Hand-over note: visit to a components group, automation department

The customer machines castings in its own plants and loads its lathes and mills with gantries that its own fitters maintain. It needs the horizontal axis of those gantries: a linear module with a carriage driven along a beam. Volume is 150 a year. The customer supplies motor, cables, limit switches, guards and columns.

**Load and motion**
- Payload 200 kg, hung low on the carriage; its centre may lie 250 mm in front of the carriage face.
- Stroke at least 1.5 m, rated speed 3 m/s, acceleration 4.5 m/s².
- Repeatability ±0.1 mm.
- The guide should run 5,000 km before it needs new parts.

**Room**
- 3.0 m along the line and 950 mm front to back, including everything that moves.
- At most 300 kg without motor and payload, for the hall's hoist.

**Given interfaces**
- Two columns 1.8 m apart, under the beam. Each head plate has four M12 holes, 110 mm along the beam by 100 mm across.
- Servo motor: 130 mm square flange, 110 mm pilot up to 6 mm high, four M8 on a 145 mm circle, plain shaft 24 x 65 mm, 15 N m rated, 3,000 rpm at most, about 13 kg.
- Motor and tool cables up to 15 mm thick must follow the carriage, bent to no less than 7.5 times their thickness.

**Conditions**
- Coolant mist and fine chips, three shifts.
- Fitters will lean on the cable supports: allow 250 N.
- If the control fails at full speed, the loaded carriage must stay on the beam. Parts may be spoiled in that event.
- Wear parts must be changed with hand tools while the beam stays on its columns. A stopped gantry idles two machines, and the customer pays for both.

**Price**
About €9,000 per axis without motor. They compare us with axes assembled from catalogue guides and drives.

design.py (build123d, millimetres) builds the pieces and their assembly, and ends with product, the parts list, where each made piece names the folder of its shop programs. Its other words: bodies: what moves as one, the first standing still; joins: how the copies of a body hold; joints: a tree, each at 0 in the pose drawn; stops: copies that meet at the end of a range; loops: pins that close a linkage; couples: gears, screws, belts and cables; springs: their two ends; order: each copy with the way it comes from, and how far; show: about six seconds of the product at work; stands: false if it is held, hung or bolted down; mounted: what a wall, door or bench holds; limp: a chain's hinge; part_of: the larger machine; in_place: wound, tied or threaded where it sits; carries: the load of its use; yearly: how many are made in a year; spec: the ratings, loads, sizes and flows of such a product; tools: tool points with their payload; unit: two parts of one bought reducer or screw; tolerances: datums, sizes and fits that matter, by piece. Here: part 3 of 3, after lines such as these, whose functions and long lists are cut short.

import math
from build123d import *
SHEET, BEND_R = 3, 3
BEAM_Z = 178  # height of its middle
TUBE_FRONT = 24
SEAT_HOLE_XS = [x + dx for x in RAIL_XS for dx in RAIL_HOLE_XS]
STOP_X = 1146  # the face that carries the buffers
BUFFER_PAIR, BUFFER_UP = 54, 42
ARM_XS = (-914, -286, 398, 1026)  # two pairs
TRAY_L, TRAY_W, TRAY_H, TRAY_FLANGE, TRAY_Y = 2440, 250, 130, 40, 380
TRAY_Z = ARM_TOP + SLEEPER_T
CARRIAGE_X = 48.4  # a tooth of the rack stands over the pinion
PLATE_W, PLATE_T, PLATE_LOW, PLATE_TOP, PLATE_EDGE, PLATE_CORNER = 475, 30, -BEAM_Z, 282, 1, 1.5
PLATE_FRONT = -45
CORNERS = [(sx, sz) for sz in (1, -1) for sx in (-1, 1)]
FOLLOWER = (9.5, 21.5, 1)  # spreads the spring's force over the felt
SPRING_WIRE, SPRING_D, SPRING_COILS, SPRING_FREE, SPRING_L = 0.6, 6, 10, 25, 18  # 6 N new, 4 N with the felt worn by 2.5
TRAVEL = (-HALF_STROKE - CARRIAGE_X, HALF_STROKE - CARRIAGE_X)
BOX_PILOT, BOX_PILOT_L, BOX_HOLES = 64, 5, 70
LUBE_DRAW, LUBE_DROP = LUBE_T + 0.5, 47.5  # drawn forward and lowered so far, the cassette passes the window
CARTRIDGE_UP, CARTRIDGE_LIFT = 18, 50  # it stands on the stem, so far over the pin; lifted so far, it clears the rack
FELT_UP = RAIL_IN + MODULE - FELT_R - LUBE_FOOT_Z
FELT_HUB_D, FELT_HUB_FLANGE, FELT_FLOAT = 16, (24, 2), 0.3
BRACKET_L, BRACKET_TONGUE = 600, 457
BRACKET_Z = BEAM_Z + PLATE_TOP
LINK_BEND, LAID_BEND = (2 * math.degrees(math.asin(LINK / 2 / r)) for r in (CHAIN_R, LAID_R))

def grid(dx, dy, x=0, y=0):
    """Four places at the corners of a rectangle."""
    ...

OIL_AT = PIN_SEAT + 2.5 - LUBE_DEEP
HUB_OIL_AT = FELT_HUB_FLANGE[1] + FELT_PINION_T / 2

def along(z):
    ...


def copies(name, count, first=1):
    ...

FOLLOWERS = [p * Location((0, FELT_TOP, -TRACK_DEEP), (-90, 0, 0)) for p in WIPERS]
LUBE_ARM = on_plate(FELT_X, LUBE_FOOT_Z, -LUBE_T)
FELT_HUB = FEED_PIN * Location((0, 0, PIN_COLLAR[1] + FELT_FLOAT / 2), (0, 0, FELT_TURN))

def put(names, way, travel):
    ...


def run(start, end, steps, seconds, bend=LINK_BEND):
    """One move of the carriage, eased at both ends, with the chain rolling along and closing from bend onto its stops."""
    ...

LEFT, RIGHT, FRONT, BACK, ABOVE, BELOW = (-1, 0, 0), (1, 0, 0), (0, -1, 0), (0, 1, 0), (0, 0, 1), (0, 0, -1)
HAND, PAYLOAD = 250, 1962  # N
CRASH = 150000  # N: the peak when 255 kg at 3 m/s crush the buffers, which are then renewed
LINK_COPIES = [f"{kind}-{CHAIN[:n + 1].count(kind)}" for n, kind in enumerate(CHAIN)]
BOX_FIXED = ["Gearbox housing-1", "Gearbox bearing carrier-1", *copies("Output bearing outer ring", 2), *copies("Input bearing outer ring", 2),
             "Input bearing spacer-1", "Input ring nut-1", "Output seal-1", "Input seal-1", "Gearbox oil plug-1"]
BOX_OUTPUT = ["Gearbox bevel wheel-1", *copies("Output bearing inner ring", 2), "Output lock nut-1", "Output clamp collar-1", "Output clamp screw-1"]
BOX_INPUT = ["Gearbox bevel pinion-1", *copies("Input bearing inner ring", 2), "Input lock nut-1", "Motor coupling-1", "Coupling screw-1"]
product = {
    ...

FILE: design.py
    "springs": [{"copy": f"Wiper spring-{k}", "from": ["carriage", list((p * along(FOLLOWER[2])).position)],
                 "to": ["carriage", list((p * along(FOLLOWER[2] + SPRING_L)).position)]} for k, p in enumerate(FOLLOWERS, 1)],
    "tools": [{"on": "Carriage plate-1", "at": [CARRIAGE_X, PLATE_FRONT + PLATE_T / 2, BEAM_Z + PLATE_LOW], "payload_kg": 200}],
    "order": [  # every screw on the carriage that has no lock washer goes in with thread locker, and plugs and nipples with sealant
        {"put": ["Beam tube-1"]},
        put(copies("Rail seat", 2), FRONT, 20),
        put(copies("Mounting pad", 2), BELOW, 20),
        put(["Stopper backing-1", "Cap lug-1"], LEFT, 140),
        put(["Stopper backing-2", "Cap lug-2"], RIGHT, 140),
        *[put(rail, FRONT, 30) for rail in copies("Rack guide", 2) + copies("Plain guide", 2)],
        put(copies("Rail screw", 2 * len(SEAT_HOLE_XS)), FRONT, 40),
        put("Direction label-1", FRONT, 30),
        {"group": "carriage", "steps": [
            {"put": ["Carriage plate-1"]},
            put(copies("Roller flange", 4), FRONT, 80),
            put(copies("Flange screw", 16), FRONT, 35),
            *[put([f"Roller inner ring-{k}", f"Roller outer ring-{k}"], BACK, 35) for k in range(1, 5)],
            put(copies("Roller washer", 4), BACK, 10),
            put(copies("Roller lock washer", 4), BACK, 10),
            put(copies("Roller screw", 4), BACK, 35),
            put(copies("Striker", 2), BACK, 60),
            put(copies("Striker screw", 2), LEFT, 40),
            put(copies("Striker screw", 2, 3), RIGHT, 40)]},
        put("@carriage", RIGHT, 1450),  # its lower rollers are backed off for this, and preloaded once the mesh is set
        {"group": "pinion unit", "steps": [
            {"put": ["Pinion shaft-1"]},
            put("Pinion key-1", BELOW, 15),
            put("Pinion-1", BACK, 30),
            put(["Support bearing inner ring-1", "Support bearing outer ring-1"], FRONT, 175),
            put("Shaft circlip-1", FRONT, 160),
            put("Parallel key-1", BELOW, 15)]},
        {"group": "drive", "steps": [
            {"put": ["Gearbox mount-1"]},
            put(BOX_FIXED + BOX_OUTPUT + BOX_INPUT, FRONT, 40),
            *[{"put": [f"Gearbox screw-{k}"], "path": [[0, 26, 0], [x, 0, 0]]} for k, (x, _) in enumerate(grid(BOX_HOLES, BOX_HOLES), 1)],
            put("@pinion unit", BACK, 180),  # with the collar slackened it draws out again the same way
            put("Motor flange-1", ABOVE, 45),
            put(copies("Neck screw", 4), ABOVE, 70)]},
        put("@drive", FRONT, 70),
        put(copies("Mount screw", 4), FRONT, 270),
        *[step for k, (sx, sz) in enumerate(CORNERS, 1) for step in (
            {"group": f"wiper {k}", "steps": [
                {"put": [f"Wiper housing-{k}"]},
                *[put(f"Wiper {piece}-{k}", (0, 0, -sz), 40) for piece in ("spring", "follower", "felt")],
                put(f"Oil nipple-{k}", (0, 0, sz), 15)]},
            {"put": [f"@wiper {k}"], "path": [[0, 0, 15 * sz], [60 * sx, 0, 0]]})],
        put(copies("Wiper screw", 8), BACK, 65),
        {"group": "lubricator", "steps": [
            {"put": ["Lubricator arm-1"]},
            put("Feed pin-1", BACK, 15),
            put("Felt hub-1", BACK, 30),
            put("Felt pinion-1", BACK, 30),
            put("Pin washer-1", BACK, 15),
            put("Pin clip-1", LEFT, 20),
            put("Lubricator plate-1", FRONT, 20),
            put(copies("Lubricator screw", 2, 5), FRONT, 30)]},
        {"put": ["@lubricator"], "path": [[0, -LUBE_DRAW, 0], [0, 0, -LUBE_DROP], [0, -70, 0]]},
        put(copies("Lubricator screw", 4), FRONT, 30),
        {"put": ["Oil cartridge-1"], "path": [[0, 0, CARTRIDGE_LIFT], [0, 60, 0]]},
        put(copies("Stopper dowel", 4), FRONT, 50),
        put(copies("End stopper", 2), FRONT, 40),
        put(copies("Stopper screw", 8), FRONT, 90),
        *[step for k, inward in enumerate((1, 1, -1, -1), 1) for step in (
            put([f"Buffer-{k}", f"Buffer stud-{k}"], (inward, 0, 0), 60),
            put(f"Buffer nut-{k}", (-inward, 0, 0), 60))],
        put("End cap-1", LEFT, 10),
        put(copies("Cap screw", 4), LEFT, 20),
        put("End cap-2", RIGHT, 10),
        put(copies("Cap screw", 4, 5), RIGHT, 20),
        *[step for k in range(1, 5) for step in (
            {"group": f"arm {k}", "steps": [
                {"put": [f"Arm foot-{k}"]},
                put(f"Arm bar-{k}", BACK, 20),
                put(f"Arm brace-{k}", (0, 1, -1), 30),
                put(f"Sleeper-{k}", ABOVE, 20)]},
            put(f"@arm {k}", BACK, 30))],
        put(copies("Arm screw", 16), BACK, 30),
        put(["Front tray side-1", "Rear tray side-1"], ABOVE, 30),
        put(copies("Tray screw", 16), ABOVE, 20),
        {"group": "bracket", "steps": [
            {"put": ["Chain bracket-1"]},
            put("Chain ramp-1", ABOVE, 90),
            put("Chain riser-1", ABOVE, 20),
            put(copies("Riser screw", 2), BELOW, 25)]},
        put("@bracket", ABOVE, 100),
        put(copies("Bracket screw", 5), ABOVE, 25),
        put("Chain fixed end-1", ABOVE, 150),
        *[{"put": [name], "in_place": "opened"} for name in [*LINK_COPIES, "Chain moving end-1"]],  # bought snapped together and laid in whole
        put(copies("Anchor screw", 4), ABOVE, 30),
        put(copies("Anchor nut", 4), BELOW, 20),
        put(copies("Chain screw", 4), ABOVE, 30),
    ],
    "show": [*run(0, TRAVEL[0] + 5, 20, 1.6, LAID_BEND), *run(TRAVEL[0] + 5, TRAVEL[1] - 5, 40, 2.8), *run(TRAVEL[1] - 5, 0, 20, 1.6)],
    "carries": [{"on": ["Carriage plate-1"], "newtons": PAYLOAD}],
    "stands": False,
    "mounted": copies("Mounting pad", 2),
    "spec": {
        "grams": 220000,
        "mates": [["Motor flange-1", "PCD 145"]],
        "work": [{"drive": "input", "by": "motor", "out": "X", "travel": 60, "newtons": 1150, "rated": 15000}],  # one turn at 4.5 m/s2; the user's servo must be rated for 15 N m
        "flows": [{"of": "oil", "bar": 0.2, "in": list((LUBE_ARM * Location((0, FELT_UP + 8, OIL_AT))).position),  # from the cartridge to the felt pinion
                   "out": list((FELT_HUB * Location((FELT_HUB_D / 2 - 1, 0, HUB_OIL_AT))).position)}],
        "loads": [
            {"joint": "pinion", "newton_metres": 60},
            {"on": "End stopper-2", "newtons": CRASH, "way": RIGHT, "at": [STOP_X, TUBE_FRONT - BUFFER_UP, BEAM_Z]},
            {"on": "Carriage plate-1", "newtons": PAYLOAD, "way": BELOW, "at": [CARRIAGE_X, PLATE_FRONT - 250, BEAM_Z + PLATE_LOW]},  # an overhung load
            {"on": "Chain bracket-1", "newtons": HAND, "way": BELOW, "at": [CARRIAGE_X, PLATE_FRONT + BRACKET_L, BRACKET_Z + SHEET]},
            {"on": "Front tray side-1", "newtons": HAND, "way": BACK, "at": [ARM_XS[2], TRAY_Y - TRAY_W / 2, TRAY_Z + TRAY_H]},
        ],
    },
}
